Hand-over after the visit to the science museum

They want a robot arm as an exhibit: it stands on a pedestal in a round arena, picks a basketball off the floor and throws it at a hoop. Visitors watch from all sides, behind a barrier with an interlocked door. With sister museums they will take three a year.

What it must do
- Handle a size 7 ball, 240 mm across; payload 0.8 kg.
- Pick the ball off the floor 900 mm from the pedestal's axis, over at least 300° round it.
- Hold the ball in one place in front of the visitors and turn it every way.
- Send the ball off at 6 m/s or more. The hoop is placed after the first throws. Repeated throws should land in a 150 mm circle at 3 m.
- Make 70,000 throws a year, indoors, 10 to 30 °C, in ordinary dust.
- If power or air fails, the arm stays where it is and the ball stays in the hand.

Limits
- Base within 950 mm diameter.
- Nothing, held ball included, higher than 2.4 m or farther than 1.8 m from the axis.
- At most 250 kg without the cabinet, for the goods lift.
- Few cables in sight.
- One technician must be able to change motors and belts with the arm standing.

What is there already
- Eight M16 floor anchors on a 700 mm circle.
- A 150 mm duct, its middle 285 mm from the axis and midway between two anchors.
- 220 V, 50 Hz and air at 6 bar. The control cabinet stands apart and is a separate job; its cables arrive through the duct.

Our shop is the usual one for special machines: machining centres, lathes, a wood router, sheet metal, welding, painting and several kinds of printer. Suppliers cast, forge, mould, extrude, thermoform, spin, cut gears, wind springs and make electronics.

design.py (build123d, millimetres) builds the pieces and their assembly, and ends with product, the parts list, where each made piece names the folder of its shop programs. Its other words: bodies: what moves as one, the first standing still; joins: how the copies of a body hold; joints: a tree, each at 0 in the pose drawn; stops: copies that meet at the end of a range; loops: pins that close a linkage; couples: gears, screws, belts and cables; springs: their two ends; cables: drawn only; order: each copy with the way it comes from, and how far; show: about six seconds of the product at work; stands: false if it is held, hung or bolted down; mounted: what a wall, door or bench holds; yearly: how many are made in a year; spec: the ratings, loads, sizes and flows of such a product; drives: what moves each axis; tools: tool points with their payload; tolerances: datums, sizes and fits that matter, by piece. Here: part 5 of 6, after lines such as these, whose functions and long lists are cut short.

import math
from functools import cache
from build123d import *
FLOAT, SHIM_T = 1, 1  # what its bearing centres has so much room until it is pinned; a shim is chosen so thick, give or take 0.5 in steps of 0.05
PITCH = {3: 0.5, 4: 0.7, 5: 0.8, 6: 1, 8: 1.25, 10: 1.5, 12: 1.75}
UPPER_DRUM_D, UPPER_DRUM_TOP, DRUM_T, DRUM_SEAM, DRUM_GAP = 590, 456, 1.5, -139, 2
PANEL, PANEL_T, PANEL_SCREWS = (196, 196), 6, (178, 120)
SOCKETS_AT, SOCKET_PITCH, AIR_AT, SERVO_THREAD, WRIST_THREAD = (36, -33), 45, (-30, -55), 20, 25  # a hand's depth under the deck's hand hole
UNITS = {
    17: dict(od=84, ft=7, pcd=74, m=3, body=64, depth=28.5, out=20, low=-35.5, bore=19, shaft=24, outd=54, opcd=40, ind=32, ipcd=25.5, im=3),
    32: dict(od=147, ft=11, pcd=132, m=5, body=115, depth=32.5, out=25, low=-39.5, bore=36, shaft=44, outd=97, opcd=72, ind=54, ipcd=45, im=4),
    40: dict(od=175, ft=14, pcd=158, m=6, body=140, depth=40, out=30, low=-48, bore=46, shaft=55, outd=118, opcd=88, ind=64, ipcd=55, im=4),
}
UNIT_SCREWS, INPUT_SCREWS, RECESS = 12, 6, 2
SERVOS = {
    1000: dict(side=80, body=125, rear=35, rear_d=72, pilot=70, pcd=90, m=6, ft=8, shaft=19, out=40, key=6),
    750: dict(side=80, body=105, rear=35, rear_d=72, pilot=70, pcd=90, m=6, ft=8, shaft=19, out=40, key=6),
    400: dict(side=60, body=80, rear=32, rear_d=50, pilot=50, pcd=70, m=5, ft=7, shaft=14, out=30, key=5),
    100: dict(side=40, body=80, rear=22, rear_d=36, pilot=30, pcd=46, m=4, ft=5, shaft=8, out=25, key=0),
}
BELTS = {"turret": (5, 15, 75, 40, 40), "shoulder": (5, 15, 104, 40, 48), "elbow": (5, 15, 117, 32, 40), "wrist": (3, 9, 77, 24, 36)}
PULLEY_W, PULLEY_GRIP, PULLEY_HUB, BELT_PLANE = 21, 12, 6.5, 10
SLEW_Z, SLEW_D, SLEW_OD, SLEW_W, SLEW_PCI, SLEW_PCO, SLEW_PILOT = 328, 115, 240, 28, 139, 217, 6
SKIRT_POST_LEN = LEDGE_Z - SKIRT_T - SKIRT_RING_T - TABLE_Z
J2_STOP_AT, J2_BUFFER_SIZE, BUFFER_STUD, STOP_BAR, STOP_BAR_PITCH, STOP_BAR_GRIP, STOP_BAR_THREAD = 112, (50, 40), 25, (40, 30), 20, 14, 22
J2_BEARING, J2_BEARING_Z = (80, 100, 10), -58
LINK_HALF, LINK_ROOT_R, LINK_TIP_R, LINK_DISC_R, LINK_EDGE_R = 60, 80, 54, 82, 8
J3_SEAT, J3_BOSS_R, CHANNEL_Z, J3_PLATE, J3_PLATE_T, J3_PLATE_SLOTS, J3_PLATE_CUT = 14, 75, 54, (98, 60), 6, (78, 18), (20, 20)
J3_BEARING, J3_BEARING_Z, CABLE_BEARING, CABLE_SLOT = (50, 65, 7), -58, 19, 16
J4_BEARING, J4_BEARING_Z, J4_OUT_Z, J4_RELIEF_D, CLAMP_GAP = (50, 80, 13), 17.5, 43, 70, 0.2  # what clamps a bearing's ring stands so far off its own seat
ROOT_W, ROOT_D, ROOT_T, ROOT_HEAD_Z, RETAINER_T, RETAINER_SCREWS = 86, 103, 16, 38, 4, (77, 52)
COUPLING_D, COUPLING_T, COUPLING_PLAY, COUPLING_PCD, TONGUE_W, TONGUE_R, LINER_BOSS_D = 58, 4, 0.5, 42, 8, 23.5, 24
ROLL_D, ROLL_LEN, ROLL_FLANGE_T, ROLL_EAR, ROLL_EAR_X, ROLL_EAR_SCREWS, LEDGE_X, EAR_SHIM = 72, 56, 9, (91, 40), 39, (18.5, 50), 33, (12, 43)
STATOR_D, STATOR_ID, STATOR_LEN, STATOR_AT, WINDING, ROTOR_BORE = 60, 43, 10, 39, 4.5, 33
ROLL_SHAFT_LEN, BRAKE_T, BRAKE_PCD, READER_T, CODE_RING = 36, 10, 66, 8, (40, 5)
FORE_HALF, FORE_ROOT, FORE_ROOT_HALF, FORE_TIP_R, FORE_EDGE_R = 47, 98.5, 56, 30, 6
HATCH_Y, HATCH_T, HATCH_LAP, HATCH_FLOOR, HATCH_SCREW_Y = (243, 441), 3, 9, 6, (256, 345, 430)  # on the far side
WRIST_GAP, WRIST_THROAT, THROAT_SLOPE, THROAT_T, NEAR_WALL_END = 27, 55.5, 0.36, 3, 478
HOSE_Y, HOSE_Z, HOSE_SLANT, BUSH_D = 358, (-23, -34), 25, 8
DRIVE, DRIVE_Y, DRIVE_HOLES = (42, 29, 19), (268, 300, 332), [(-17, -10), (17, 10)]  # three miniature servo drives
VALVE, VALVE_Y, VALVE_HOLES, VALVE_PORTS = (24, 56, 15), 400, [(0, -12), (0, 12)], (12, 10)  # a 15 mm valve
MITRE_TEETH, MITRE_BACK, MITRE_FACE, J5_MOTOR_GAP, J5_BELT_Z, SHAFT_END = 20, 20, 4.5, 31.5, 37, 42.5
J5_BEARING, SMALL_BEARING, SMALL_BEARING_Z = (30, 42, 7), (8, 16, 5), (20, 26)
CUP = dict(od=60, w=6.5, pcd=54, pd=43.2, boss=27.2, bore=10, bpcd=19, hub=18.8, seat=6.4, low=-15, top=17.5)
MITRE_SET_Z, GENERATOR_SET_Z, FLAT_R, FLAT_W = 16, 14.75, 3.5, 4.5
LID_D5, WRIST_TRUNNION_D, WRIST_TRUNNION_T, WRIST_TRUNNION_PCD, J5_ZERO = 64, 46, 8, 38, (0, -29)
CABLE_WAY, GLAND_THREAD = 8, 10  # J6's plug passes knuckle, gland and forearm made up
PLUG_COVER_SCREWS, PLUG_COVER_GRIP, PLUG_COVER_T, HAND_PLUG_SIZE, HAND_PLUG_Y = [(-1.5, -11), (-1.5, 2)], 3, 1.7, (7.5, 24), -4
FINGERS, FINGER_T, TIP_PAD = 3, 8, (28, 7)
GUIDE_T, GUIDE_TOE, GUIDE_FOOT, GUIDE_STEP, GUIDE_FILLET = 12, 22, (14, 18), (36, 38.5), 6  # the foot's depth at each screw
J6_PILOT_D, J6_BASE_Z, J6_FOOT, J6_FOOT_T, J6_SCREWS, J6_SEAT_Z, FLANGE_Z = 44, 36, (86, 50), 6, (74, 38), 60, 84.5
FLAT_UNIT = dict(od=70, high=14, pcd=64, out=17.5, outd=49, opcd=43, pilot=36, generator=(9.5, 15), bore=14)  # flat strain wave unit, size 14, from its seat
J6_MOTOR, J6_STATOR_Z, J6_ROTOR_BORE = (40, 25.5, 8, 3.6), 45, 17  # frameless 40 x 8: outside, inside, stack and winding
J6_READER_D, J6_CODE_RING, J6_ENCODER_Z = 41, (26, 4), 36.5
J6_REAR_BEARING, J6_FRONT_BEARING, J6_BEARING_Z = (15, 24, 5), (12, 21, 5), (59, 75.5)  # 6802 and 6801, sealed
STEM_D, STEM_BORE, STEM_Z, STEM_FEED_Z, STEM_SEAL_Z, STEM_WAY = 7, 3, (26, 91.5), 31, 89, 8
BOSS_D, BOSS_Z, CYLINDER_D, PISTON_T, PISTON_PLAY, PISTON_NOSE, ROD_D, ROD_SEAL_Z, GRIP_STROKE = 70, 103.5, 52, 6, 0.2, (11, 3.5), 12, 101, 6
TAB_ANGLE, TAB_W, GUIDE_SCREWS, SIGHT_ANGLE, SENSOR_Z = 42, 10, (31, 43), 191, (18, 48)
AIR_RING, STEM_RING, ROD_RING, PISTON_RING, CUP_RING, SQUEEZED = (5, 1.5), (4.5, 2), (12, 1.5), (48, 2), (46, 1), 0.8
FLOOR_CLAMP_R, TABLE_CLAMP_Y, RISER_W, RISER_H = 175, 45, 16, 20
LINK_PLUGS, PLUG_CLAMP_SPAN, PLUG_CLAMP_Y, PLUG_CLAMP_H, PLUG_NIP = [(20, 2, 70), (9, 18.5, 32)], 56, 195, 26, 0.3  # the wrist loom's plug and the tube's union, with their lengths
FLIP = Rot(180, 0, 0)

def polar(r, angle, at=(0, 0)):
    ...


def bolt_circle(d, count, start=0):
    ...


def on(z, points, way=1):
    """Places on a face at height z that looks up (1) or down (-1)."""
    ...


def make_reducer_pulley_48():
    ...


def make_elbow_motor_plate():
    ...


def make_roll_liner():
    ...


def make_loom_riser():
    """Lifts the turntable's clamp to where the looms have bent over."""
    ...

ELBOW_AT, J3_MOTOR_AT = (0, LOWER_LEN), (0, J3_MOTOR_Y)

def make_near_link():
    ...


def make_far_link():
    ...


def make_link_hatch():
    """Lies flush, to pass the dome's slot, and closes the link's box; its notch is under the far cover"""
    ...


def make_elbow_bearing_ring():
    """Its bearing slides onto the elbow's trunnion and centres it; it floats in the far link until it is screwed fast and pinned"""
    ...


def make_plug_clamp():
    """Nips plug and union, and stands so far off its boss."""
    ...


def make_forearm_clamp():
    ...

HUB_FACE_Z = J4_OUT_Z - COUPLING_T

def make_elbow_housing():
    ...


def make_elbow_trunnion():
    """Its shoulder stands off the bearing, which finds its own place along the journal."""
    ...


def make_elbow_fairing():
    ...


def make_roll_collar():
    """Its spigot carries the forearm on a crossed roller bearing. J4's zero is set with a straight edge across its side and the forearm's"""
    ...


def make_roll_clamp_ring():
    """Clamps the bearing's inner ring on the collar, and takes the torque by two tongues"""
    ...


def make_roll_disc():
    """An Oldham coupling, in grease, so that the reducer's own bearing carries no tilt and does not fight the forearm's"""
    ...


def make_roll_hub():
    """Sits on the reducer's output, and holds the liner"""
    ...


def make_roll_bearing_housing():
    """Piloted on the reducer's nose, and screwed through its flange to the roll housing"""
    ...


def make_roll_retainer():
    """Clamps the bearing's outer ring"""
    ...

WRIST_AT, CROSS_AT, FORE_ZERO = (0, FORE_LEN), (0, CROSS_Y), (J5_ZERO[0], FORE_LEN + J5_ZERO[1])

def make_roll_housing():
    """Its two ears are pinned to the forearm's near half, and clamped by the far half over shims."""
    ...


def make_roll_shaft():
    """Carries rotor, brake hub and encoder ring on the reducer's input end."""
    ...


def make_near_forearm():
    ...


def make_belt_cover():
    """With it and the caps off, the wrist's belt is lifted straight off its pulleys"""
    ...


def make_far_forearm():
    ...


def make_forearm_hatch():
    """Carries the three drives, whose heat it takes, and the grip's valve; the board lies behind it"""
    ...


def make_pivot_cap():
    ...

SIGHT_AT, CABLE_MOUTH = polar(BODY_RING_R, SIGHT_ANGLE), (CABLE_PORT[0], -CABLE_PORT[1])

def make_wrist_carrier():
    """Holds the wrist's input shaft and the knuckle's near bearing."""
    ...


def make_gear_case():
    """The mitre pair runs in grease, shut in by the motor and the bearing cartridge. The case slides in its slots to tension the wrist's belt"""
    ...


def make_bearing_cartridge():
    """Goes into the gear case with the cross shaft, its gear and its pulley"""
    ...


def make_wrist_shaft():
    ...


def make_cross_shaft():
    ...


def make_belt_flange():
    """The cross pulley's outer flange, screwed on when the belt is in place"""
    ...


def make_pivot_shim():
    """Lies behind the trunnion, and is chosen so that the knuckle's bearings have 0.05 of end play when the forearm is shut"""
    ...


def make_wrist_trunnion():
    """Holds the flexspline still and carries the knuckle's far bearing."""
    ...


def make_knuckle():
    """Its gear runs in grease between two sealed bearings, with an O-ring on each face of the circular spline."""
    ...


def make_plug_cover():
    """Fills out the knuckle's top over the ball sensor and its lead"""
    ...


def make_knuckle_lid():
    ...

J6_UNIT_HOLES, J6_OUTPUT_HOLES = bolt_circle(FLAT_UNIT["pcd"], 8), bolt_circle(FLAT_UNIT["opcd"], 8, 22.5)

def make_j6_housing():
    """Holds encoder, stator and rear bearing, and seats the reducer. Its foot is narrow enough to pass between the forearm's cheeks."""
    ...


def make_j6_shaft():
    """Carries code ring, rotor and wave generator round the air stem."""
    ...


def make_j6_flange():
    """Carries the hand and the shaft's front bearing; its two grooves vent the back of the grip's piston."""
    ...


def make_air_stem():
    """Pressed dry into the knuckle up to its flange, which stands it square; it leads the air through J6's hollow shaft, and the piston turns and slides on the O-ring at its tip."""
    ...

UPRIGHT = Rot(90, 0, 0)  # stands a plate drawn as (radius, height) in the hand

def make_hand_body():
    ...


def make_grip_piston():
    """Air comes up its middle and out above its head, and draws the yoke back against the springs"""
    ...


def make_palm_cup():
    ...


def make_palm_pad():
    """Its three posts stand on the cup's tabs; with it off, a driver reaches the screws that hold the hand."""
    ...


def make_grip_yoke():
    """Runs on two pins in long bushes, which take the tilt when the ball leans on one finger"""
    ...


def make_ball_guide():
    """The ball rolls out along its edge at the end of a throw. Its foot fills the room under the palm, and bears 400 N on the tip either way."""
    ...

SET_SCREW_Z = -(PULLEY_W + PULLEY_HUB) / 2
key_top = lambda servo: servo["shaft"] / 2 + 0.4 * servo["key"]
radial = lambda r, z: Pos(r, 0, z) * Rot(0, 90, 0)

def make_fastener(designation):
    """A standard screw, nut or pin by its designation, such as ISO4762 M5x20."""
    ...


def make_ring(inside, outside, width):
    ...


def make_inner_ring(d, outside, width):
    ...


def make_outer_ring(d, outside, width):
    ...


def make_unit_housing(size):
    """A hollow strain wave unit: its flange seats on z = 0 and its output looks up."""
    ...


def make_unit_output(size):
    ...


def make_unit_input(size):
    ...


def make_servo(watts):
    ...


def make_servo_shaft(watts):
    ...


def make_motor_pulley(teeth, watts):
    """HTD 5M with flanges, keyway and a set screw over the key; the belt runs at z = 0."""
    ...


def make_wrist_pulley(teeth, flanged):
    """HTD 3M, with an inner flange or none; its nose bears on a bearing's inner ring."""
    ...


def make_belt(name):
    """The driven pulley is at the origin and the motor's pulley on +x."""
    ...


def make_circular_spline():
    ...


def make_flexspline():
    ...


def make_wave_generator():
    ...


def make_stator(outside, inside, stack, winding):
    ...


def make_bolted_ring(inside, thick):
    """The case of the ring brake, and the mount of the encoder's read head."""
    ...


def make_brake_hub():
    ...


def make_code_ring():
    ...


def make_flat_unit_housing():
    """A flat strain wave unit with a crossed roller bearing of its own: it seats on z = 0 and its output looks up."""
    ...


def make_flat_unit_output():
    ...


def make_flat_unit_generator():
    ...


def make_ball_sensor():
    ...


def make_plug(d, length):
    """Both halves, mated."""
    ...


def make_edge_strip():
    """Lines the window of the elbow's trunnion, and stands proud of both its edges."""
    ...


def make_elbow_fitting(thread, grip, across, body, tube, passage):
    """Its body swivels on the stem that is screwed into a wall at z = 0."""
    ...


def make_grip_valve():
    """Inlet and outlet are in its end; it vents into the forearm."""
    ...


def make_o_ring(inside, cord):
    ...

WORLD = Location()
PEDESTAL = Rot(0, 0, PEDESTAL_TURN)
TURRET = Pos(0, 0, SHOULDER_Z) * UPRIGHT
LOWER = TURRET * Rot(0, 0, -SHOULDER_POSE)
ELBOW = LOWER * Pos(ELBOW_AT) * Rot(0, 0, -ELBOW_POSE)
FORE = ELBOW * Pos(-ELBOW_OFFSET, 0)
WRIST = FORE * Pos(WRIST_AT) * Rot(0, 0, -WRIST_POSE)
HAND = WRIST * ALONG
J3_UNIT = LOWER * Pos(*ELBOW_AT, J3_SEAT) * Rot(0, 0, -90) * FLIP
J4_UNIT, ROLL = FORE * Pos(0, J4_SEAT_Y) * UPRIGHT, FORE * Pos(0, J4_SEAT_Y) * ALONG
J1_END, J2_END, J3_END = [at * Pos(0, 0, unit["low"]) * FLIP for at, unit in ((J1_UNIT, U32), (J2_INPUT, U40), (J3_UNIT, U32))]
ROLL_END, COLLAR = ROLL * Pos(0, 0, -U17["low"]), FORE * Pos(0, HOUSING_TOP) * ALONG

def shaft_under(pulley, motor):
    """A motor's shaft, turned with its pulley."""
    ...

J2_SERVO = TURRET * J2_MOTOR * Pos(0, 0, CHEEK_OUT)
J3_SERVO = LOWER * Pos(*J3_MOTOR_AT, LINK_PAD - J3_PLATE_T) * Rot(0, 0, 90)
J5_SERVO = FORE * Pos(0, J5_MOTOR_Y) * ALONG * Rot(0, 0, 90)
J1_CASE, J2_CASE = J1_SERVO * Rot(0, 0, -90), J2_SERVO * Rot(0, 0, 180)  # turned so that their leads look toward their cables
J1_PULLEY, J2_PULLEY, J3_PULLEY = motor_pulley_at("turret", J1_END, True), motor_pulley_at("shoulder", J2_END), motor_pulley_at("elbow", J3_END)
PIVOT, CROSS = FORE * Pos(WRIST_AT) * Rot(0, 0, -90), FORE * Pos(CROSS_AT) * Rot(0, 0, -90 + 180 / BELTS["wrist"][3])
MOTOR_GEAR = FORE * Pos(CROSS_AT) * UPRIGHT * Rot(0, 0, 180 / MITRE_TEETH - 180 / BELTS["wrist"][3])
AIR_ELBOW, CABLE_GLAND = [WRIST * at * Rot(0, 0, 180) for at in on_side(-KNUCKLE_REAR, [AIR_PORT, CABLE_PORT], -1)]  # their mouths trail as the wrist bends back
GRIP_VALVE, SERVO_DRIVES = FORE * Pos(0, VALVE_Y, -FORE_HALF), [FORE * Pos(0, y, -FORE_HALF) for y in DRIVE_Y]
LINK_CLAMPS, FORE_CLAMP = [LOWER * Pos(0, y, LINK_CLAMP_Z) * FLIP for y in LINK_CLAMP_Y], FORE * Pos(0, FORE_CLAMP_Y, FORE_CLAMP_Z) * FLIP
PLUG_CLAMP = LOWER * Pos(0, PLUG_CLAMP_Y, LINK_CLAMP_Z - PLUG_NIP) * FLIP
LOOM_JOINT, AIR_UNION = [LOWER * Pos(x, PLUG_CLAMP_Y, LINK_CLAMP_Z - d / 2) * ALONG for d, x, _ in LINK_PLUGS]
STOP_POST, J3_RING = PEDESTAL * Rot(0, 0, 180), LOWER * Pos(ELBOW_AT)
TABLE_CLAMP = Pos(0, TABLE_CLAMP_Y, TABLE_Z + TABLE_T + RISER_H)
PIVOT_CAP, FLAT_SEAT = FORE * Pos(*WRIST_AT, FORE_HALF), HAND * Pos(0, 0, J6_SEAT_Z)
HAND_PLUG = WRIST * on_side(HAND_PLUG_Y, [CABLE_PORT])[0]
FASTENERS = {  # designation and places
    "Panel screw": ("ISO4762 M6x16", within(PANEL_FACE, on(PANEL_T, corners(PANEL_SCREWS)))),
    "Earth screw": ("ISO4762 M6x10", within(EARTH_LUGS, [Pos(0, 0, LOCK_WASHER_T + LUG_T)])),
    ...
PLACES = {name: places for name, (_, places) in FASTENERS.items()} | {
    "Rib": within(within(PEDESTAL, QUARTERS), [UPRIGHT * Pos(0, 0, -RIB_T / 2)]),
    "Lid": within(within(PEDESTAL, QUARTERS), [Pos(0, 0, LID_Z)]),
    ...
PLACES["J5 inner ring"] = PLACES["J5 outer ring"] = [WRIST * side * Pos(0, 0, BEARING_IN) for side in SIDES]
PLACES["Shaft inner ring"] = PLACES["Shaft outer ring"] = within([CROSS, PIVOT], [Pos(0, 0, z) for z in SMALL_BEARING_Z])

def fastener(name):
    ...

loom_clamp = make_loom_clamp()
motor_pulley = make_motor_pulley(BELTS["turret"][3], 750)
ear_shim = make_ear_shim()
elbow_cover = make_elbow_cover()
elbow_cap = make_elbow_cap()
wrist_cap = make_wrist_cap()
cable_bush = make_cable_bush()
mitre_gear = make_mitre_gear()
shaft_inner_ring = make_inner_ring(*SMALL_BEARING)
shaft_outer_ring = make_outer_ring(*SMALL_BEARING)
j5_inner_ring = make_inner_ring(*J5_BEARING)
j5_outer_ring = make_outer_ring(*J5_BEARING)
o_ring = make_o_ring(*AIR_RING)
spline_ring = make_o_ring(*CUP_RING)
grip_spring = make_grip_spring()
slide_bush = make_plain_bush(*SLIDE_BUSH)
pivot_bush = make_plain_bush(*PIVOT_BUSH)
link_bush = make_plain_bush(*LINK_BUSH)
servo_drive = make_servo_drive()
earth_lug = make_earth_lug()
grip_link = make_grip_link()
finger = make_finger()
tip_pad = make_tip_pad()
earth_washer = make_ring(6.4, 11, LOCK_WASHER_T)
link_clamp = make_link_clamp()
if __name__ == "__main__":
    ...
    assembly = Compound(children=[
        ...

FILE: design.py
        J2_END * Pos(0, 0, -RECESS) * make_reducer_pulley_48(),  # Shoulder pulley-1
        J2_END * Pos(0, 0, BELT_PLANE) * make_belt("shoulder"),  # J2 belt-1
        J2_CASE * make_servo(1000),  # J2 motor-1
        shaft_under(J2_PULLEY, J2_SERVO) * make_servo_shaft(1000),  # J2 motor shaft-1
        TURRET * Pos(0, 0, J2_BEARING_Z) * make_inner_ring(*J2_BEARING),  # J2 inner ring-1
        LOWER * Pos(0, 0, J2_BEARING_Z) * make_outer_ring(*J2_BEARING),  # J2 outer ring-1
        LOWER * make_near_link(),  # Near link-1
        LOWER * make_far_link(),  # Far link-1
        LOWER * Pos(0, 0, -LINK_HALF) * make_link_hatch(),  # Link hatch-1
        J3_RING * make_elbow_bearing_ring(),  # Elbow bearing ring-1
        *[at * elbow_cover for at in PLACES["Elbow cover"]],  # Elbow cover
        *[at * elbow_cap for at in PLACES["Elbow cap"]],  # Elbow cap
        J3_UNIT * make_unit_housing(32),  # J3 reducer-1
        ELBOW * Pos(0, 0, J3_SEAT) * FLIP * make_unit_output(32),  # J3 output-1
        J3_UNIT * make_unit_input(32),  # J3 input-1
        J3_END * Pos(0, 0, BELT_PLANE) * make_belt("elbow"),  # J3 belt-1
        J3_PULLEY * make_motor_pulley(BELTS["elbow"][3], 400),  # J3 motor pulley-1
        J3_SERVO * make_servo(400),  # J3 motor-1
        shaft_under(J3_PULLEY, J3_SERVO) * make_servo_shaft(400),  # J3 motor shaft-1
        J3_SERVO * make_elbow_motor_plate(),  # Elbow motor plate-1
        ELBOW * Pos(0, 0, J3_BEARING_Z) * make_inner_ring(*J3_BEARING),  # J3 inner ring-1
        LOWER * Pos(*ELBOW_AT, J3_BEARING_Z) * make_outer_ring(*J3_BEARING),  # J3 outer ring-1
        ELBOW * make_elbow_housing(),  # Elbow housing-1
        ELBOW * make_elbow_trunnion(),  # Elbow trunnion-1
        ELBOW * make_edge_strip(),  # Edge grommet-1
        ELBOW * make_elbow_fairing(),  # Elbow fairing-1
        COLLAR * make_roll_collar(),  # Roll collar-1
        COLLAR * Pos(0, 0, J4_BEARING_Z) * make_inner_ring(*J4_BEARING),  # J4 inner ring-1
        COLLAR * Pos(0, 0, J4_BEARING_Z) * make_outer_ring(*J4_BEARING),  # J4 outer ring-1
        COLLAR * make_roll_bearing_housing(),  # Roll bearing housing-1
        COLLAR * Pos(0, 0, J4_BEARING_Z - RETAINER_T) * make_roll_retainer(),  # Roll retainer-1
        COLLAR * make_roll_clamp_ring(),  # Roll clamp ring-1
        COLLAR * Pos(0, 0, HUB_FACE_Z - COUPLING_T) * make_roll_disc(),  # Roll disc-1
        COLLAR * make_roll_hub(),  # Roll hub-1
        COLLAR * Pos(0, 0, HUB_FACE_Z - COUPLING_T) * FLIP * make_roll_liner(),  # Roll liner-1
        J4_UNIT * make_unit_housing(17),  # J4 reducer-1
        J4_UNIT * Rot(0, 0, 180 / UNIT_SCREWS) * make_unit_output(17),  # J4 output-1
        J4_UNIT * make_unit_input(17),  # J4 input-1
        ROLL * make_roll_housing(),  # Roll housing-1
        ROLL_END * make_roll_shaft(),  # Roll shaft-1
        ROLL * Pos(0, 0, STATOR_AT) * make_stator(STATOR_D, STATOR_ID, STATOR_LEN, WINDING),  # J4 stator-1
        ROLL * Pos(0, 0, STATOR_AT - 2) * make_ring(ROTOR_BORE, STATOR_ID - 1.2, STATOR_LEN + 4),  # J4 rotor-1
        ROLL * Pos(0, 0, ROLL_LEN) * make_bolted_ring(STATOR_ID - 0.4, BRAKE_T),  # J4 brake-1
        ROLL * Pos(0, 0, ROLL_LEN) * make_brake_hub(),  # J4 brake hub-1
        ROLL * Pos(0, 0, ROLL_LEN + BRAKE_T) * make_bolted_ring(CODE_RING[0] + 1, READER_T),  # J4 encoder-1
        ROLL_END * Pos(0, 0, ROLL_SHAFT_LEN) * make_code_ring(),  # J4 code ring-1
        FORE * make_near_forearm(),  # Near forearm-1
        FORE * make_far_forearm(),  # Far forearm-1
        *[at * ear_shim for at in PLACES["Ear shim"]],  # Ear shim
        FORE * Pos(*WRIST_AT, -WRIST_GAP - WRIST_TRUNNION_T - SHIM_T) * make_pivot_shim(),  # Pivot shim-1
        FORE * Pos(0, 0, FORE_HALF - HATCH_T) * make_belt_cover(),  # Belt cover-1
        CROSS * Pos(0, 0, SHAFT_END) * make_belt_flange(),  # Belt flange-1
        FORE * Pos(0, 0, -FORE_HALF - HATCH_T) * make_forearm_hatch(),  # Forearm hatch-1
        *[at * servo_drive for at in PLACES["Servo drive"]],  # Servo drive
        *[at * wrist_cap for at in PLACES["Wrist cap"]],  # Wrist cap
        PIVOT_CAP * make_pivot_cap(),  # Pivot cap-1
        *[at * cable_bush for at in PLACES["Cable bush"]],  # Cable bush
        FORE * make_wrist_carrier(),  # Wrist carrier-1
        FORE * make_gear_case(),  # Gear case-1
        FORE * Pos(CROSS_AT) * make_bearing_cartridge(),  # Bearing cartridge-1
        J5_SERVO * make_servo(100),  # J5 motor-1
        MOTOR_GEAR * Pos(0, 0, J5_MOTOR_GAP) * FLIP * make_servo_shaft(100),  # J5 motor shaft-1
        *[at * mitre_gear for at in PLACES["Mitre gear"]],  # Mitre gear
        CROSS * make_cross_shaft(),  # Cross shaft-1
        PIVOT * make_wrist_shaft(),  # Wrist shaft-1
        *[at * shaft_inner_ring for at in PLACES["Shaft inner ring"]],  # Shaft inner ring
        *[at * shaft_outer_ring for at in PLACES["Shaft outer ring"]],  # Shaft outer ring
        CROSS * Pos(0, 0, J5_BELT_Z) * make_wrist_pulley(BELTS["wrist"][3], True),  # Cross pulley-1
        PIVOT * Pos(0, 0, J5_BELT_Z) * make_wrist_pulley(BELTS["wrist"][4], False),  # Wrist pulley-1
        PIVOT * Pos(0, 0, J5_BELT_Z) * make_belt("wrist"),  # J5 belt-1
        PIVOT * make_wave_generator(),  # Wave generator-1
        FORE * Pos(WRIST_AT) * make_flexspline(),  # Flexspline-1
        WRIST * make_circular_spline(),  # Circular spline-1
        FORE * Pos(WRIST_AT) * make_wrist_trunnion(),  # Wrist trunnion-1
        *[at * j5_inner_ring for at in PLACES["J5 inner ring"]],  # J5 inner ring
        *[at * j5_outer_ring for at in PLACES["J5 outer ring"]],  # J5 outer ring
        WRIST * make_knuckle(),  # Knuckle-1
        WRIST * make_knuckle_lid(),  # Knuckle lid-1
        AIR_ELBOW * make_elbow_fitting(5, 4, 8, 8.5, 4, 2.5),  # Air elbow-1
        CABLE_GLAND * make_elbow_fitting(GLAND_THREAD, 6, 12, 11, BUSH_D, CABLE_WAY),  # Cable gland-1
        *[at * o_ring for at in PLACES["O-ring"]],  # O-ring
        HAND * Pos(0, 0, STEM_SEAL_Z) * make_o_ring(*STEM_RING),  # Stem O-ring-1
        *[at * spline_ring for at in PLACES["Spline O-ring"]],  # Spline O-ring
        PLACES["Air plug"][0] * make_fastener("ISO4026 M5x5"),  # Air plug-1
        WRIST * make_plug_cover(),  # Plug cover-1
        HAND_PLUG * make_plug(*HAND_PLUG_SIZE),  # Hand plug-1
        HAND * make_air_stem(),  # Air stem-1
        HAND * make_j6_housing(),  # J6 housing-1
        HAND * make_j6_shaft(),  # J6 shaft-1
        HAND * Pos(0, 0, J6_STATOR_Z) * make_stator(*J6_MOTOR),  # J6 stator-1
        HAND * Pos(0, 0, J6_STATOR_Z - 1) * make_ring(J6_ROTOR_BORE, J6_MOTOR[1] - 0.8, J6_MOTOR[2] + 2),  # J6 rotor-1
        HAND * Pos(0, 0, J6_ENCODER_Z) * make_ring(J6_CODE_RING[0] + 1, J6_READER_D, J6_CODE_RING[1]),  # J6 encoder-1
        HAND * Pos(0, 0, J6_ENCODER_Z) * make_ring(J6_ROTOR_BORE, *J6_CODE_RING),  # J6 code ring-1
        HAND * Pos(0, 0, J6_BEARING_Z[0]) * make_inner_ring(*J6_REAR_BEARING),  # J6 rear inner ring-1
        HAND * Pos(0, 0, J6_BEARING_Z[0]) * make_outer_ring(*J6_REAR_BEARING),  # J6 rear outer ring-1
        HAND * Pos(0, 0, J6_BEARING_Z[1]) * make_inner_ring(*J6_FRONT_BEARING),  # J6 front inner ring-1
        HAND * Pos(0, 0, J6_BEARING_Z[1]) * make_outer_ring(*J6_FRONT_BEARING),  # J6 front outer ring-1
        FLAT_SEAT * make_flat_unit_housing(),  # J6 reducer-1
        FLAT_SEAT * make_flat_unit_output(),  # J6 output-1
        FLAT_SEAT * make_flat_unit_generator(),  # J6 input-1
        HAND * make_j6_flange(),  # J6 flange-1
        HAND * make_hand_body(),  # Hand body-1
        HAND * make_palm_cup(),  # Palm cup-1
        HAND * make_palm_pad(),  # Palm pad-1
        HAND * make_grip_piston(),  # Grip piston-1
        HAND * Pos(0, 0, FLANGE_Z + PISTON_T / 2) * make_o_ring(*PISTON_RING),  # Piston O-ring-1
        HAND * Pos(0, 0, ROD_SEAL_Z) * make_o_ring(*ROD_RING),  # Rod O-ring-1
        *[at * grip_spring for at in PLACES["Grip spring"]],  # Grip spring
        *[at * slide_bush for at in PLACES["Slide bush"]],  # Slide bush
        HAND * make_grip_yoke(),  # Grip yoke-1
        *[at * grip_link for at in PLACES["Grip link"]],  # Grip link
        *[at * finger for at in PLACES["Finger"]],  # Finger
        *[at * pivot_bush for at in PLACES["Pivot bush"]],  # Pivot bush
        *[at * link_bush for at in PLACES["Link bush"]],  # Link bush
        *[at * tip_pad for at in PLACES["Tip pad"]],  # Tip pad

        HAND * Rot(0, 0, 180) * UPRIGHT * Pos(0, 0, -GUIDE_T / 2) * make_ball_guide(),  # Ball guide-1
        HAND * Pos(SIGHT_AT) * make_ball_sensor(),  # Ball sensor-1
        GRIP_VALVE * make_grip_valve(),  # Grip valve-1
        *[at * earth_lug for at in PLACES["Earth lug"]],  # Earth lug
        *[at * earth_washer for at in PLACES["Earth washer"]],  # Earth washer
        *[at * loom_clamp for at in PLACES["Loom clamp"]],  # Loom clamp
        TABLE_CLAMP * Pos(0, 0, -RISER_H) * make_loom_riser(),  # Loom riser-1
        *[at * link_clamp for at in PLACES["Link clamp"]],  # Link clamp
        PLUG_CLAMP * make_plug_clamp(),  # Plug clamp-1
        LOOM_JOINT * make_plug(*LINK_PLUGS[0][::2]),  # Loom plug-1
        AIR_UNION * make_plug(*LINK_PLUGS[1][::2]),  # Air union-1
        FORE_CLAMP * make_forearm_clamp(),  # Forearm clamp-1
        *[at * fastener("Panel screw") for at in PLACES["Panel screw"]],  # Panel screw
        *[at * fastener("Earth screw") for at in PLACES["Earth screw"]],  # Earth screw
        *[at * fastener("Floor clamp screw") for at in PLACES["Floor clamp screw"]],  # Floor clamp screw
        *[at * fastener("Table clamp screw") for at in PLACES["Table clamp screw"]],  # Table clamp screw
        *[at * fastener("Board screw") for at in PLACES["Board screw"]],  # Board screw
        *[at * fastener("Foot screw") for at in PLACES["Foot screw"]],  # Foot screw
        *[at * fastener("Lower drum screw") for at in PLACES["Lower drum screw"]],  # Lower drum screw
        *[at * fastener("Upper drum screw") for at in PLACES["Upper drum screw"]],  # Upper drum screw
        *[at * fastener("Lower seam screw") for at in PLACES["Lower seam screw"]],  # Lower seam screw
        *[at * fastener("Upper seam screw") for at in PLACES["Upper seam screw"]],  # Upper seam screw
        *[at * fastener("Lid screw") for at in PLACES["Lid screw"]],  # Lid screw
        *[at * fastener("Mount screw") for at in PLACES["Mount screw"]],  # Mount screw
        *[at * fastener("J1 flange screw") for at in PLACES["J1 flange screw"]],  # J1 flange screw
        *[at * fastener("J1 pulley screw") for at in PLACES["J1 pulley screw"]],  # J1 pulley screw
        *[at * fastener("J1 motor screw") for at in PLACES["J1 motor screw"]],  # J1 motor screw
        *[at * fastener("J1 set screw") for at in PLACES["J1 set screw"]],  # J1 set screw
        *[at * fastener("Post screw") for at in PLACES["Post screw"]],  # Post screw
        *[at * fastener("Hub screw") for at in PLACES["Hub screw"]],  # Hub screw
        *[at * fastener("Slew screw") for at in PLACES["Slew screw"]],  # Slew screw
        *[at * fastener("Dog screw") for at in PLACES["Dog screw"]],  # Dog screw
        *[at * fastener("Dog pin") for at in PLACES["Dog pin"]],  # Dog pin
        *[at * fastener("Table screw") for at in PLACES["Table screw"]],  # Table screw
        *[at * fastener("Cheek screw") for at in PLACES["Cheek screw"]],  # Cheek screw
        *[at * fastener("Cheek pin") for at in PLACES["Cheek pin"]],  # Cheek pin
        *[at * fastener("Spider screw") for at in PLACES["Spider screw"]],  # Spider screw
        *[at * fastener("Standoff screw") for at in PLACES["Standoff screw"]],  # Standoff screw
        *[at * fastener("Skirt ring screw") for at in PLACES["Skirt ring screw"]],  # Skirt ring screw
        *[at * fastener("Skirt screw") for at in PLACES["Skirt screw"]],  # Skirt screw
        *[at * fastener("J2 flange screw") for at in PLACES["J2 flange screw"]],  # J2 flange screw
        *[at * fastener("J2 pulley screw") for at in PLACES["J2 pulley screw"]],  # J2 pulley screw
        *[at * fastener("J2 motor screw") for at in PLACES["J2 motor screw"]],  # J2 motor screw
        *[at * fastener("J2 set screw") for at in PLACES["J2 set screw"]],  # J2 set screw
        *[at * fastener("J2 plate screw") for at in PLACES["J2 plate screw"]],  # J2 plate screw
        *[at * fastener("J2 output screw") for at in PLACES["J2 output screw"]],  # J2 output screw
        *[at * fastener("J2 stop screw") for at in PLACES["J2 stop screw"]],  # J2 stop screw
        *[at * fastener("Trunnion screw") for at in PLACES["Trunnion screw"]],  # Trunnion screw
        *[at * fastener("Trunnion pin") for at in PLACES["Trunnion pin"]],  # Trunnion pin
        *[at * fastener("Stay screw, thread lock") for at in PLACES["Stay screw, thread lock"]],  # Stay screw, thread lock
        *[at * fastener("Stay nut") for at in PLACES["Stay nut"]],  # Stay nut
        *[at * fastener("Shoulder cap screw") for at in PLACES["Shoulder cap screw"]],  # Shoulder cap screw
        *[at * fastener("J3 flange screw") for at in PLACES["J3 flange screw"]],  # J3 flange screw
        *[at * fastener("J3 pulley screw") for at in PLACES["J3 pulley screw"]],  # J3 pulley screw
        *[at * fastener("J3 motor screw") for at in PLACES["J3 motor screw"]],  # J3 motor screw
        *[at * fastener("J3 set screw") for at in PLACES["J3 set screw"]],  # J3 set screw
        *[at * fastener("J3 plate screw") for at in PLACES["J3 plate screw"]],  # J3 plate screw
        *[at * fastener("J3 output screw") for at in PLACES["J3 output screw"]],  # J3 output screw
        *[at * fastener("Bearing ring screw") for at in PLACES["Bearing ring screw"]],  # Bearing ring screw
        *[at * fastener("Bearing ring pin") for at in PLACES["Bearing ring pin"]],  # Bearing ring pin
        *[at * fastener("Link screw") for at in PLACES["Link screw"]],  # Link screw
        *[at * fastener("Link clamp screw") for at in PLACES["Link clamp screw"]],  # Link clamp screw
        *[at * fastener("Plug clamp screw") for at in PLACES["Plug clamp screw"]],  # Plug clamp screw
        *[at * fastener("Link hatch screw") for at in PLACES["Link hatch screw"]],  # Link hatch screw
        *[at * fastener("Link dowel") for at in PLACES["Link dowel"]],  # Link dowel
        *[at * fastener("Elbow cap screw") for at in PLACES["Elbow cap screw"]],  # Elbow cap screw
        *[at * fastener("Tongue screw") for at in PLACES["Tongue screw"]],  # Tongue screw
        *[at * fastener("Fairing screw") for at in PLACES["Fairing screw"]],  # Fairing screw
        *[at * fastener("Collar screw") for at in PLACES["Collar screw"]],  # Collar screw
        *[at * fastener("Collar pin") for at in PLACES["Collar pin"]],  # Collar pin
        *[at * fastener("J4 flange screw") for at in PLACES["J4 flange screw"]],  # J4 flange screw
        *[at * fastener("J4 output screw") for at in PLACES["J4 output screw"]],  # J4 output screw
        *[at * fastener("Clamp ring screw") for at in PLACES["Clamp ring screw"]],  # Clamp ring screw
        *[at * fastener("Retainer screw") for at in PLACES["Retainer screw"]],  # Retainer screw
        *[at * fastener("Roll shaft screw") for at in PLACES["Roll shaft screw"]],  # Roll shaft screw
        *[at * fastener("Brake screw") for at in PLACES["Brake screw"]],  # Brake screw
        *[at * fastener("Ear screw") for at in PLACES["Ear screw"]],  # Ear screw
        *[at * fastener("Ear pin") for at in PLACES["Ear pin"]],  # Ear pin
        *[at * fastener("Forearm screw") for at in PLACES["Forearm screw"]],  # Forearm screw
        *[at * fastener("Forearm dowel") for at in PLACES["Forearm dowel"]],  # Forearm dowel
        *[at * fastener("Forearm clamp screw") for at in PLACES["Forearm clamp screw"]],  # Forearm clamp screw
        *[at * fastener("Unit screw") for at in PLACES["Unit screw"]],  # Unit screw
        *[at * fastener("Hatch screw") for at in PLACES["Hatch screw"]],  # Hatch screw
        *[at * fastener("Wrist cap screw") for at in PLACES["Wrist cap screw"]],  # Wrist cap screw
        *[at * fastener("Pivot cap screw") for at in PLACES["Pivot cap screw"]],  # Pivot cap screw
        *[at * fastener("Belt cover screw") for at in PLACES["Belt cover screw"]],  # Belt cover screw
        *[at * fastener("Belt flange screw") for at in PLACES["Belt flange screw"]],  # Belt flange screw
        *[at * fastener("Case screw") for at in PLACES["Case screw"]],  # Case screw
        *[at * fastener("Grease plug") for at in PLACES["Grease plug"]],  # Grease plug
        *[at * fastener("Carrier screw") for at in PLACES["Carrier screw"]],  # Carrier screw
        *[at * fastener("Carrier pin") for at in PLACES["Carrier pin"]],  # Carrier pin
        *[at * fastener("J5 motor screw") for at in PLACES["J5 motor screw"]],  # J5 motor screw
        *[at * fastener("Mitre set screw") for at in PLACES["Mitre set screw"]],  # Mitre set screw
        *[at * fastener("Wrist set screw") for at in PLACES["Wrist set screw"]],  # Wrist set screw
        *[at * fastener("Generator set screw") for at in PLACES["Generator set screw"]],  # Generator set screw
        *[at * fastener("Flexspline screw") for at in PLACES["Flexspline screw"]],  # Flexspline screw
        *[at * fastener("Knuckle screw") for at in PLACES["Knuckle screw"]],  # Knuckle screw
        *[at * fastener("Pivot screw") for at in PLACES["Pivot screw"]],  # Pivot screw
        *[at * fastener("J6 screw, thread lock") for at in PLACES["J6 screw, thread lock"]],  # J6 screw, thread lock
        *[at * fastener("Plug cover screw") for at in PLACES["Plug cover screw"]],  # Plug cover screw
        *[at * fastener("J6 flange screw") for at in PLACES["J6 flange screw"]],  # J6 flange screw
        *[at * fastener("J6 output screw") for at in PLACES["J6 output screw"]],  # J6 output screw
        *[at * fastener("Tool screw") for at in PLACES["Tool screw"]],  # Tool screw
        *[at * fastener("Tool pin") for at in PLACES["Tool pin"]],  # Tool pin
        *[at * fastener("Slide pin") for at in PLACES["Slide pin"]],  # Slide pin
        *[at * fastener("Yoke screw") for at in PLACES["Yoke screw"]],  # Yoke screw
        *[at * fastener("Guide screw") for at in PLACES["Guide screw"]],  # Guide screw
        *[at * fastener("Pad screw") for at in PLACES["Pad screw"]],  # Pad screw
        *[at * fastener("Finger pin") for at in PLACES["Finger pin"]],  # Finger pin
        *[at * fastener("Link pin") for at in PLACES["Link pin"]],  # Link pin
        *[at * fastener("Tip screw") for at in PLACES["Tip screw"]],  # Tip screw
        *[at * fastener("Tip nut") for at in PLACES["Tip nut"]],  # Tip nut
    ])


# ---------------------------------------------------------------- the product


def copies(*names):
    """All copies of these pieces; a name with a number stands for that copy."""
    found = []
    for name in names:
        numbered = name.rpartition("-")[2].isdigit()
        found += [name] if numbered else [f"{name}-{k + 1}" for k in range(len(PLACES.get(name, [WORLD])))]
    return found


def some(name, *numbers):
    return [f"{name}-{k}" for k in numbers]


def finger_bushes(k):
    return [f"{name}-{n}" for n in (2 * k - 1, 2 * k) for name in ("Pivot bush", "Link bush")]


def spot(frame, x=0, y=0, z=0):
    return [round(v, 3) for v in (frame * Pos(x, y, z)).position]


def way(frame, x=0, y=0, z=1):
    return [round(v, 6) for v in ((frame * Pos(x, y, z)).position - frame.position).normalized()]


ABOVE, BELOW, NEAR, FAR = [0, 0, 1], [0, 0, -1], [0, -1, 0], [0, 1, 0]
OUTWARD, INWARD, PALMWARD, WRISTWARD = way(COLLAR), way(COLLAR, z=-1), way(HAND), way(HAND, z=-1)
BEHIND_SEAM = way(PEDESTAL, *polar(-1, DRUM_SEAM), 0)


def put(side, travel, *names):
    return {"put": names[:1] if names[0].startswith("@") else copies(*names), "from": side, "travel": travel}


def start(*names):
    return {"put": copies(*names)}


def fit(*names, travel=0):
    """Screws, pins and fittings go in along their own axes."""
    steps = []
    for copy in copies(*names):
        name, _, number = copy.rpartition("-")
        size = FASTENERS[name][0].split("x") if name in FASTENERS else []
        side = way(PLACES[name][int(number) - 1])
        if steps and steps[-1]["from"] == side:
            steps[-1]["put"].append(copy)
        else:
            steps.append({"put": [copy], "from": side, "travel": travel or (int(size[-1]) + 8 if size[1:] else 20)})
    return steps


def aside(name, side, travel, *steps):
    """A group that is built on the bench and then put in."""
    flat = [s for step in steps for s in (step if isinstance(step, list) else [step])]
    return [{"group": name, "steps": flat}, {"put": [f"@{name}"], **({"path": side} if travel is None else {"from": side, "travel": travel})}]


def wind(belt):
    return {"put": copies(belt), "in_place": "wound"}


def made(folder, material, finish):
    return {"folder": folder, "material": material, "finish": finish}


def bought(name, grams, material="steel", finish="steel", threads=()):
    return {"bought": name, "grams": grams, "material": material, "finish": finish, **({"threads": list(threads)} if threads else {})}


def tapped(m, places, depth, pitch=None, male=False):
    return [{"male": male, "d": m, "pitch": pitch or PITCH[m], "from": spot(at), "to": spot(at, z=-depth)} for at in places]


def reducer(joint, size, ratio, torque, grams):
    unit = UNITS[size]
    name = f"strain wave reducer, hollow unit {size}, {ratio} to 1, {torque} N m, bore {unit['bore']}"
    return {f"{joint} reducer": bought(name, grams[0], finish="blackened steel"),
            f"{joint} output": bought(name, grams[1], threads=tapped(unit["m"], on(unit["out"], bolt_circle(unit["opcd"], UNIT_SCREWS)), 1.5 * unit["m"])),
            f"{joint} input": bought(name, grams[2], threads=tapped(unit["im"], on(unit["low"], bolt_circle(unit["ipcd"], INPUT_SCREWS), -1), 4.5))}


def servo(joint, watts, volts, torque, grams):
    name = f"servo motor {watts} W {volts} V, {torque} N m, 3000 rpm (5000 at most), with 24 V brake and batteryless multi-turn absolute encoder"
    return {f"{joint} motor": bought(name, grams[0], "aluminium", "black paint"), f"{joint} motor shaft": bought(name, grams[1])}


def bearing(joint, name, grams):
    return {f"{joint} {ring} ring": bought(name, g) for ring, g in zip(("inner", "outer"), grams)}


def belt(name, grams):
    pitch, width, teeth, _, _ = BELTS[name]
    return bought(f"timing belt round-tooth {pitch} mm, {width} wide, {teeth * pitch} long", grams, "rubber", "black rubber")


def motor_pulley(name, watts, grams):
    unit = SERVOS[watts]
    return bought(f"timing pulley HTD 5M, {BELTS[name][3]} teeth, bore {unit['shaft']} with keyway", grams, "aluminium", "aluminium", tapped(4, [radial(key_top(unit) + 7, SET_SCREW_Z)], 6.8))


def wrist_pulley(teeth, grams):
    root = teeth * 3 / math.tau - 2
    return bought(f"timing pulley HTD 3M, {teeth} teeth, bore 8", grams, "aluminium", "aluminium", tapped(4, [radial(root, 0)], root - SMALL_BEARING[0] / 2))


ALU, HARD_ALU, SHEET_ALU, STEEL, SHEET_STEEL, SHAFT_STEEL = "aluminium 6061-T6", "aluminium 7075-T6", "aluminium 5052-H32", "mild steel S235", "steel DC01", "steel C45"
STRONG_STEEL = "structural steel S355"
BLACK, GREY, SILVER, BRIGHT = "#101210 paint", "#626466 paint", "#a9b0aa paint", "aluminium"
CUP_SET, SLEW_RING = "strain wave gear kit, size 17, ratio 50, 16 N m, input bore 8", "crossed roller slewing ring, bore 115, outside 240, 28 high, static 135 kN"
TORQUE_MOTOR, RING_BRAKE = "frameless servo motor kit, stator 60, rotor bore 33, 48 V 150 W, 0.5 N m", "spring-applied ring brake 72 x 10, bore 33, 24 V 7 W, 0.8 N m"
RING_ENCODER, SMALL_ENCODER = [f"absolute ring encoder {size} bit, 5 V, with read head and non-volatile turn counter" for size in ("40 x 19, 19", "26 x 17, 17")]
FLAT_REDUCER = "strain wave reducer, flat unit 14 with crossed roller bearing, 100 to 1, 5.4 N m, 19 N m at most, 70 x 17.5"
SMALL_MOTOR = "frameless torque motor 40 x 8, bore 17, wound for 48 V and 6500 rpm, 0.1 N m"

PIECES = {
    **{name: made(name.lower().replace(" ", "_"), material, finish) for material, finish, names in (
        (STEEL, BLACK, ("Floor plate", "Column", "Rib", "Top ring", "Deck", "Drum ring")),
        (STRONG_STEEL, BLACK, ("Stop post",)),
        (STRONG_STEEL, "blackened steel", ("Stop dog",)),
        (SHEET_STEEL, BLACK, ("Lower drum", "Upper drum", "Lower strap", "Upper strap", "Lid")),
        (STEEL, "zinc steel", ("Dome stay",)),
        (STEEL, "blackened steel", ("Motor plate", "Elbow motor plate", "Roll retainer")),
        (SHAFT_STEEL, "steel", ("Shoulder trunnion", "Elbow trunnion", "Wrist trunnion", "Roll shaft", "Wrist shaft", "Cross shaft", "J6 shaft", "Roll clamp ring", "Roll hub")),
        ("phosphor bronze", "bronze", ("Roll disc",)),
        ("wear steel 450 HB", "steel", ("Drive disc",)),
        ("spring steel", "steel", ("Grip spring",)),
        ("stainless steel 304", "stainless steel", ("Grip link", "Ear shim", "Pivot shim", "Belt flange")),
        ("stainless steel 303", "stainless steel", ("Air stem",)),
        (HARD_ALU, BRIGHT, ("Grip yoke", "Grip piston")),
        (SHEET_ALU, SILVER, ("Skirt",)),
        ("PA12", SILVER, ("Dome",)),
        ("PA12", GREY, ("Elbow cover", "Elbow fairing")),
        ("PA12", "#8d9090 plastic", ("Palm pad", "Link clamp", "Forearm clamp", "Loom clamp", "Loom riser", "Plug cover", "Plug clamp")),
        (ALU, GREY, ("Near link", "Far link", "Elbow housing", "Near forearm", "Far forearm", "Forearm hatch", "Wrist cap", "Link hatch", "Belt cover")),
        (ALU, BRIGHT, ("Connector plate", "Turret housing", "Reducer pulley", "Shoulder pulley", "Motor post", "Drive hub", "Turntable", "Skirt spider",
                       "Near cheek", "Far cheek", "Shoulder cap", "Elbow cap", "Roll collar", "Roll housing", "Pivot cap", "Wrist carrier", "Knuckle",
                       "Knuckle lid", "Hand body", "Palm cup", "Finger", "Ball guide", "Turret liner", "Roll liner", "Skirt ring", "Stop bar", "Gear case",
                       "Bearing cartridge", "J6 housing", "J6 flange", "Elbow bearing ring", "Roll bearing housing")),
        ("FR4", "green", ("Junction board",))) for name in names},
    **{name: {"bought": designation} for name, (designation, _) in FASTENERS.items()},
    **reducer("J1", 32, 100, 137, (3060, 900, 400)), **reducer("J2", 40, 100, 265, (5236, 1540, 660)),
    **reducer("J3", 32, 80, 118, (3060, 900, 400)), **reducer("J4", 17, 50, 16, (680, 200, 105)),
    **servo("J1", 750, 220, 2.39, (2940, 160)), **servo("J2", 1000, 220, 3.18, (3590, 160)),
    **servo("J3", 400, 220, 1.27, (1625, 75)), **servo("J5", 100, 48, 0.32, (630, 20)),
    **bearing("J2", "thin section bearing 80 x 100 x 10, radial, 15 kN", (60, 90)), **bearing("J3", "thin section bearing 50 x 65 x 7, radial, 6.1 kN", (20, 32)),
    **bearing("J5", "thin section bearing 30 x 42 x 7, radial, 2.9 kN, with two lip seals", (10, 16)),
    **bearing("J4", "crossed roller bearing 50 x 80 x 13, 20.9 kN, with two lip seals", (90, 180)),
    "Shaft inner ring": {"bought": "BEARING 688"}, "Shaft outer ring": {"bought": "BEARING 688"},  # these and J6's are the 2RS kind, with two lip seals
    **{f"J6 {end} {ring} ring": {"bought": f"BEARING {number}"} for end, number in (("rear", 6802), ("front", 6801)) for ring in ("inner", "outer")},
    "Slew outer ring": bought(SLEW_RING, 3971), "Slew inner ring": bought(SLEW_RING, 2829, threads=tapped(8, on(SLEW_W, bolt_circle(SLEW_PCI, 12)), SLEW_W)),
    "J1 belt": belt("turret", 24), "J2 belt": belt("shoulder", 33), "J3 belt": belt("elbow", 36), "J5 belt": belt("wrist", 5),
    "Motor pulley": motor_pulley("turret", 750, 180), "J3 motor pulley": motor_pulley("elbow", 400, 115),
    "Cross pulley": wrist_pulley(BELTS["wrist"][3], 11), "Wrist pulley": wrist_pulley(BELTS["wrist"][4], 24),
    "Mitre gear": bought("mitre gear, module 1, 20 teeth, bore 8, hardened", 16, threads=tapped(4, [radial(8, MITRE_SET_Z)], 4)),
    "Circular spline": bought(CUP_SET, 75), "Flexspline": bought(CUP_SET, 30),
    "Wave generator": bought(CUP_SET, 45, threads=tapped(3, [radial(CUP["hub"] / 2, GENERATOR_SET_Z)], (CUP["hub"] - SMALL_BEARING[0]) / 2)),
    "J4 stator": bought(TORQUE_MOTOR, 140, finish="copper"), "J4 rotor": bought(TORQUE_MOTOR, 54),
    "J4 brake": bought(RING_BRAKE, 170, finish="blackened steel"), "J4 brake hub": bought(RING_BRAKE, 35),
    "J4 encoder": bought(RING_ENCODER, 35, "aluminium", "black plastic"), "J4 code ring": bought(RING_ENCODER, 25),
    "J6 reducer": bought(FLAT_REDUCER, 200, finish="blackened steel"), "J6 input": bought(FLAT_REDUCER, 35),
    "J6 output": bought(FLAT_REDUCER, 95, threads=tapped(3, on(FLAT_UNIT["out"], J6_OUTPUT_HOLES), 5.5)),
    "J6 stator": bought(SMALL_MOTOR, 61, finish="copper"), "J6 rotor": bought(SMALL_MOTOR, 22),
    "J6 encoder": bought(SMALL_ENCODER, 7, "aluminium", "black plastic"), "J6 code ring": bought(SMALL_ENCODER, 8),
    "Servo drive": bought("miniature servo drive 48 V, 5 A, 10 A peak, CANopen, safe torque off, two inputs and two outputs, with leads", 35, "aluminium", "black plastic",
                          tapped(3, on(0, DRIVE_HOLES, -1), 6)),
    "Hand plug": bought("micro circular hybrid connector pair, keyed, 3 contacts of 10 A and 9 of 3 A", 3, "plastic", "black plastic"),
    "Loom plug": bought("in-line circular connector pair, keyed, 12 crimp contacts of 13 A", 40, "plastic", "black plastic"),
    "Air union": bought("push-in straight union, 4 mm tube", 4, "plastic", "black plastic"),
    "Slide bush": bought("wrapped composite bush 8 x 10 x 12", 2.54, "mild steel strip with sintered bronze and PTFE lining", "tin-plated steel"),
    "Pivot bush": bought("plain bush 4 x 5.5 x 4, plastic", 0.06, "filled pa6 with solid lubricant", "dark grey plastic"),
    "Link bush": bought("plain bush 3 x 4.5 x 3, plastic", 0.04, "filled pa6 with solid lubricant", "dark grey plastic"),
    "Hub pin": bought("hardened dowel pin 12 m6 x 20, steel, ISO 8734", 17),
    "Ball sensor": bought("diffuse laser sensor M5 x 0.5, class 1, 24 V, PNP, 100 mm", 4, "stainless steel", "stainless steel", tapped(5, [Pos(0, 0, SENSOR_Z[1])], 24, 0.5, True)),
    **{f"J{k} socket": bought(f"M23 hybrid servo socket, keyed in position {k}, 630 V 20 A, 4 power and 8 signal contacts, M20 x 1.5", 75, "brass", "nickel",
                              tapped(SERVO_THREAD, [WORLD], PANEL_T + 2, 1.5, True)) for k in (1, 2, 3)},
    "Wrist socket": bought("bayonet socket, shell size 14, 12 contacts of 13 A, M25 x 1.5", 70, "zinc", "nickel", tapped(WRIST_THREAD, [WORLD], PANEL_T + 2, 1.5, True)),
    "Air bulkhead": bought("push-in bulkhead union, 4 mm tube, M12 x 1", 16, "brass", "nickel", tapped(12, [WORLD], PANEL_T + 8, 1, True)),
    "Air elbow": bought("push-in elbow M5, 4 mm tube", 6, "brass", "nickel", tapped(5, [WORLD], 4, male=True)),
    "Cable gland": bought("hinged elbow cable gland M10 x 1, opens straight, bore 8", 14, "brass", "nickel", tapped(GLAND_THREAD, [WORLD], 6, 1, True)),
    "Grip valve": bought("miniature solenoid valve 3/2, closed at rest, 24 V 1 W, 100 l/min, 4 mm push-in ports", 45, "aluminium", "black plastic", tapped(3, on(0, VALVE_HOLES, -1), 6)),
    "Air plug": bought("socket screw plug M5 x 5, coated with thread sealant", 0.6, threads=tapped(5, [WORLD], 5, male=True)),
    "Earth lug": bought("crimp ring terminal M6, bare, 1.5-2.5 mm2", 1, "copper, tinned", "tin"), "Earth washer": bought("toothed lock washer for M6", 0.3),
    **{name: {"bought": "ORING {}x{}".format(*ring)} for name, ring in (("O-ring", AIR_RING), ("Stem O-ring", STEM_RING), ("Rod O-ring", ROD_RING), ("Piston O-ring", PISTON_RING), ("Spline O-ring", CUP_RING))},
    "Skirt standoff": bought("hexagon standoff M5 x 120, female-female, 8 across flats, steel", 47, finish="zinc steel", threads=tapped(5, [FLIP, Pos(0, 0, SKIRT_POST_LEN)], 15)),
    "Buffer": bought("polyurethane buffer pad 26 x 26 x 20, 90 Shore A", 17, "rubber", "black rubber"),
    "Turret buffer": bought("polyurethane buffer pad 60 x 24 x 24, 80 Shore A", 42, "rubber", "black rubber"),
    "Shoulder buffer": bought("polyurethane buffer 50 x 40, 90 Shore A, with stud M10 x 25", 130, "rubber", "black rubber", tapped(10, [WORLD], BUFFER_STUD, male=True)),
    "Cable bush": bought("slit rubber grommet sleeve 5 x 8 x 9", 0.4, "rubber", "black rubber"),
    "Edge grommet": bought("rubber grommet strip for a 5 mm edge, 80 long", 1.3, "rubber", "black rubber"),
    "Tip pad": bought("rubber pad 28 x 7 with steel washer, for M4", 6, "rubber", "#d8d8d2 rubber"),
}

BODIES = {
    "pedestal": copies("Floor plate"),
    "J1 input": copies("J1 input", "Reducer pulley-1", "J1 pulley screw"),
    "J1 rotor": copies("J1 motor shaft", "Motor pulley-1", "J1 set screw"),
    "turret": copies("Turntable", "J1 output", "Drive hub", "Drive disc", "Hub screw", "Hub pin", "Turret liner", "Loom riser", "Loom clamp-2", "Table clamp screw", "Slew inner ring",
                     "Table screw", "Stop dog", "Dog screw", "Dog pin", "Skirt spider", "Spider screw", "Skirt standoff", "Standoff screw", "Skirt ring", "Skirt ring screw", "Skirt", "Skirt screw",
                     "Near cheek", "Far cheek", "Cheek screw", "Cheek pin", "J2 reducer", "J2 flange screw", "J2 motor", "Motor plate-2", "J2 motor screw", "J2 plate screw", "J2 belt",
                     "Stop bar", "Shoulder buffer", "J2 stop screw", "Shoulder trunnion", "Trunnion screw", "Trunnion pin", "J2 inner ring", "Dome stay", "Stay nut", "Stay screw, thread lock",
                     "Dome", "Shoulder cap", "Shoulder cap screw"),
    "J2 input": copies("J2 input", "Shoulder pulley", "J2 pulley screw"),
    "J2 rotor": copies("J2 motor shaft", "Motor pulley-2", "J2 set screw"),
    "lower link": copies("Near link", "Far link", "Link screw", "Link dowel", "J2 output", "J2 output screw", "J2 outer ring",
                         "J3 reducer", "J3 flange screw", "J3 motor", "Elbow motor plate", "J3 motor screw", "J3 plate screw", "J3 belt", "J3 outer ring",
                         "Elbow cover", "Elbow cap", "Elbow cap screw", "Tongue screw", "Link clamp", "Link clamp screw", "Link hatch", "Link hatch screw",
                         "Plug clamp", "Plug clamp screw", "Loom plug", "Air union", "Elbow bearing ring", "Bearing ring screw", "Bearing ring pin"),
    "J3 input": copies("J3 input", "Reducer pulley-2", "J3 pulley screw"),
    "J3 rotor": copies("J3 motor shaft", "J3 motor pulley", "J3 set screw"),
    "elbow": copies("Elbow housing", "J3 output", "J3 output screw", "Elbow trunnion", "Edge grommet", "J3 inner ring", "Buffer", "Elbow fairing",
                    "Fairing screw", "Roll collar", "Collar screw", "Collar pin", "J4 output", "J4 output screw", "Roll liner",
                    "J4 inner ring", "Roll clamp ring", "Clamp ring screw", "Roll disc", "Roll hub"),
    "forearm": copies("Near forearm", "Far forearm", "Forearm screw", "Forearm dowel", "Roll housing", "Ear screw", "Ear pin", "J4 reducer", "J4 flange screw", "J4 stator",
                      "J4 brake", "J4 encoder", "Brake screw", "Junction board", "Board screw", "Wrist carrier", "Carrier screw", "Carrier pin", "J5 motor", "J5 motor screw",
                      "Gear case", "Case screw", "Grease plug", "Bearing cartridge", "Shaft outer ring", "J5 belt", "J5 inner ring", "Wrist trunnion", "Flexspline", "Flexspline screw",
                      "Pivot screw", "Wrist cap", "Wrist cap screw", "Pivot cap", "Pivot cap screw", *some("Cable bush", 1, 2), "Forearm clamp", "Forearm clamp screw",
                      "Earth washer-5", "Earth lug-5", "Earth screw-5", "Forearm hatch", "Hatch screw", "Servo drive", "Grip valve", "Unit screw",
                      "J4 outer ring", "Roll bearing housing", "Roll retainer", "Retainer screw", "Ear shim", "Pivot shim", "Belt cover", "Belt cover screw"),
    "J4 rotor": copies("J4 input", "Roll shaft", "J4 rotor", "J4 brake hub", "J4 code ring", "Roll shaft screw"),
    "J5 rotor": copies("J5 motor shaft", "Mitre gear-1", "Mitre set screw-1"),
    "cross shaft": copies("Cross shaft", "Mitre gear-2", "Mitre set screw-2", "Cross pulley", "Wrist set screw-1", "Belt flange", "Belt flange screw", *some("Shaft inner ring", 1, 2)),
    "J5 input": copies("Wrist shaft", "Wave generator", "Generator set screw", "Wrist pulley", "Wrist set screw-2", *some("Shaft inner ring", 3, 4)),
    "knuckle": copies("Knuckle", "Knuckle lid", "Knuckle screw", "Circular spline", "Spline O-ring", "J5 outer ring", "Air elbow", "Air plug", "Air stem", "O-ring", "Stem O-ring", "Cable gland", "Cable bush-3",
                      "Hand plug", "Plug cover", "Plug cover screw", "Ball sensor", "J6 housing", "J6 screw, thread lock", "J6 stator", "J6 encoder", "J6 rear outer ring",
                      "J6 reducer", "J6 flange screw"),
    "J6 rotor": copies("J6 shaft", "J6 rotor", "J6 code ring", "J6 input", "J6 rear inner ring", "J6 front inner ring"),
    "hand": copies("Hand body", "J6 flange", "J6 output", "J6 output screw", "J6 front outer ring", "Tool screw", "Tool pin", "Palm cup", "Palm pad", "Pad screw", "Ball guide",
                   "Guide screw", "Finger pin", "Slide pin", "Rod O-ring", "Grip spring"),
    "yoke": copies("Grip yoke", "Grip piston", "Piston O-ring", "Yoke screw", "Slide bush"),
    **{f"finger {k}": [f"Finger-{k}", f"Tip screw-{k}", f"Tip nut-{k}", *some("Tip pad", 2 * k - 1, 2 * k), *finger_bushes(k)] for k in range(1, FINGERS + 1)},
    **{f"link {k}": some("Grip link", 2 * k - 1, 2 * k) + some("Link pin", 2 * k - 1, 2 * k) for k in range(1, FINGERS + 1)},
}


def joined(how, first, *names):
    return [[copy, copies(first)[0], how] for copy in copies(*names)]
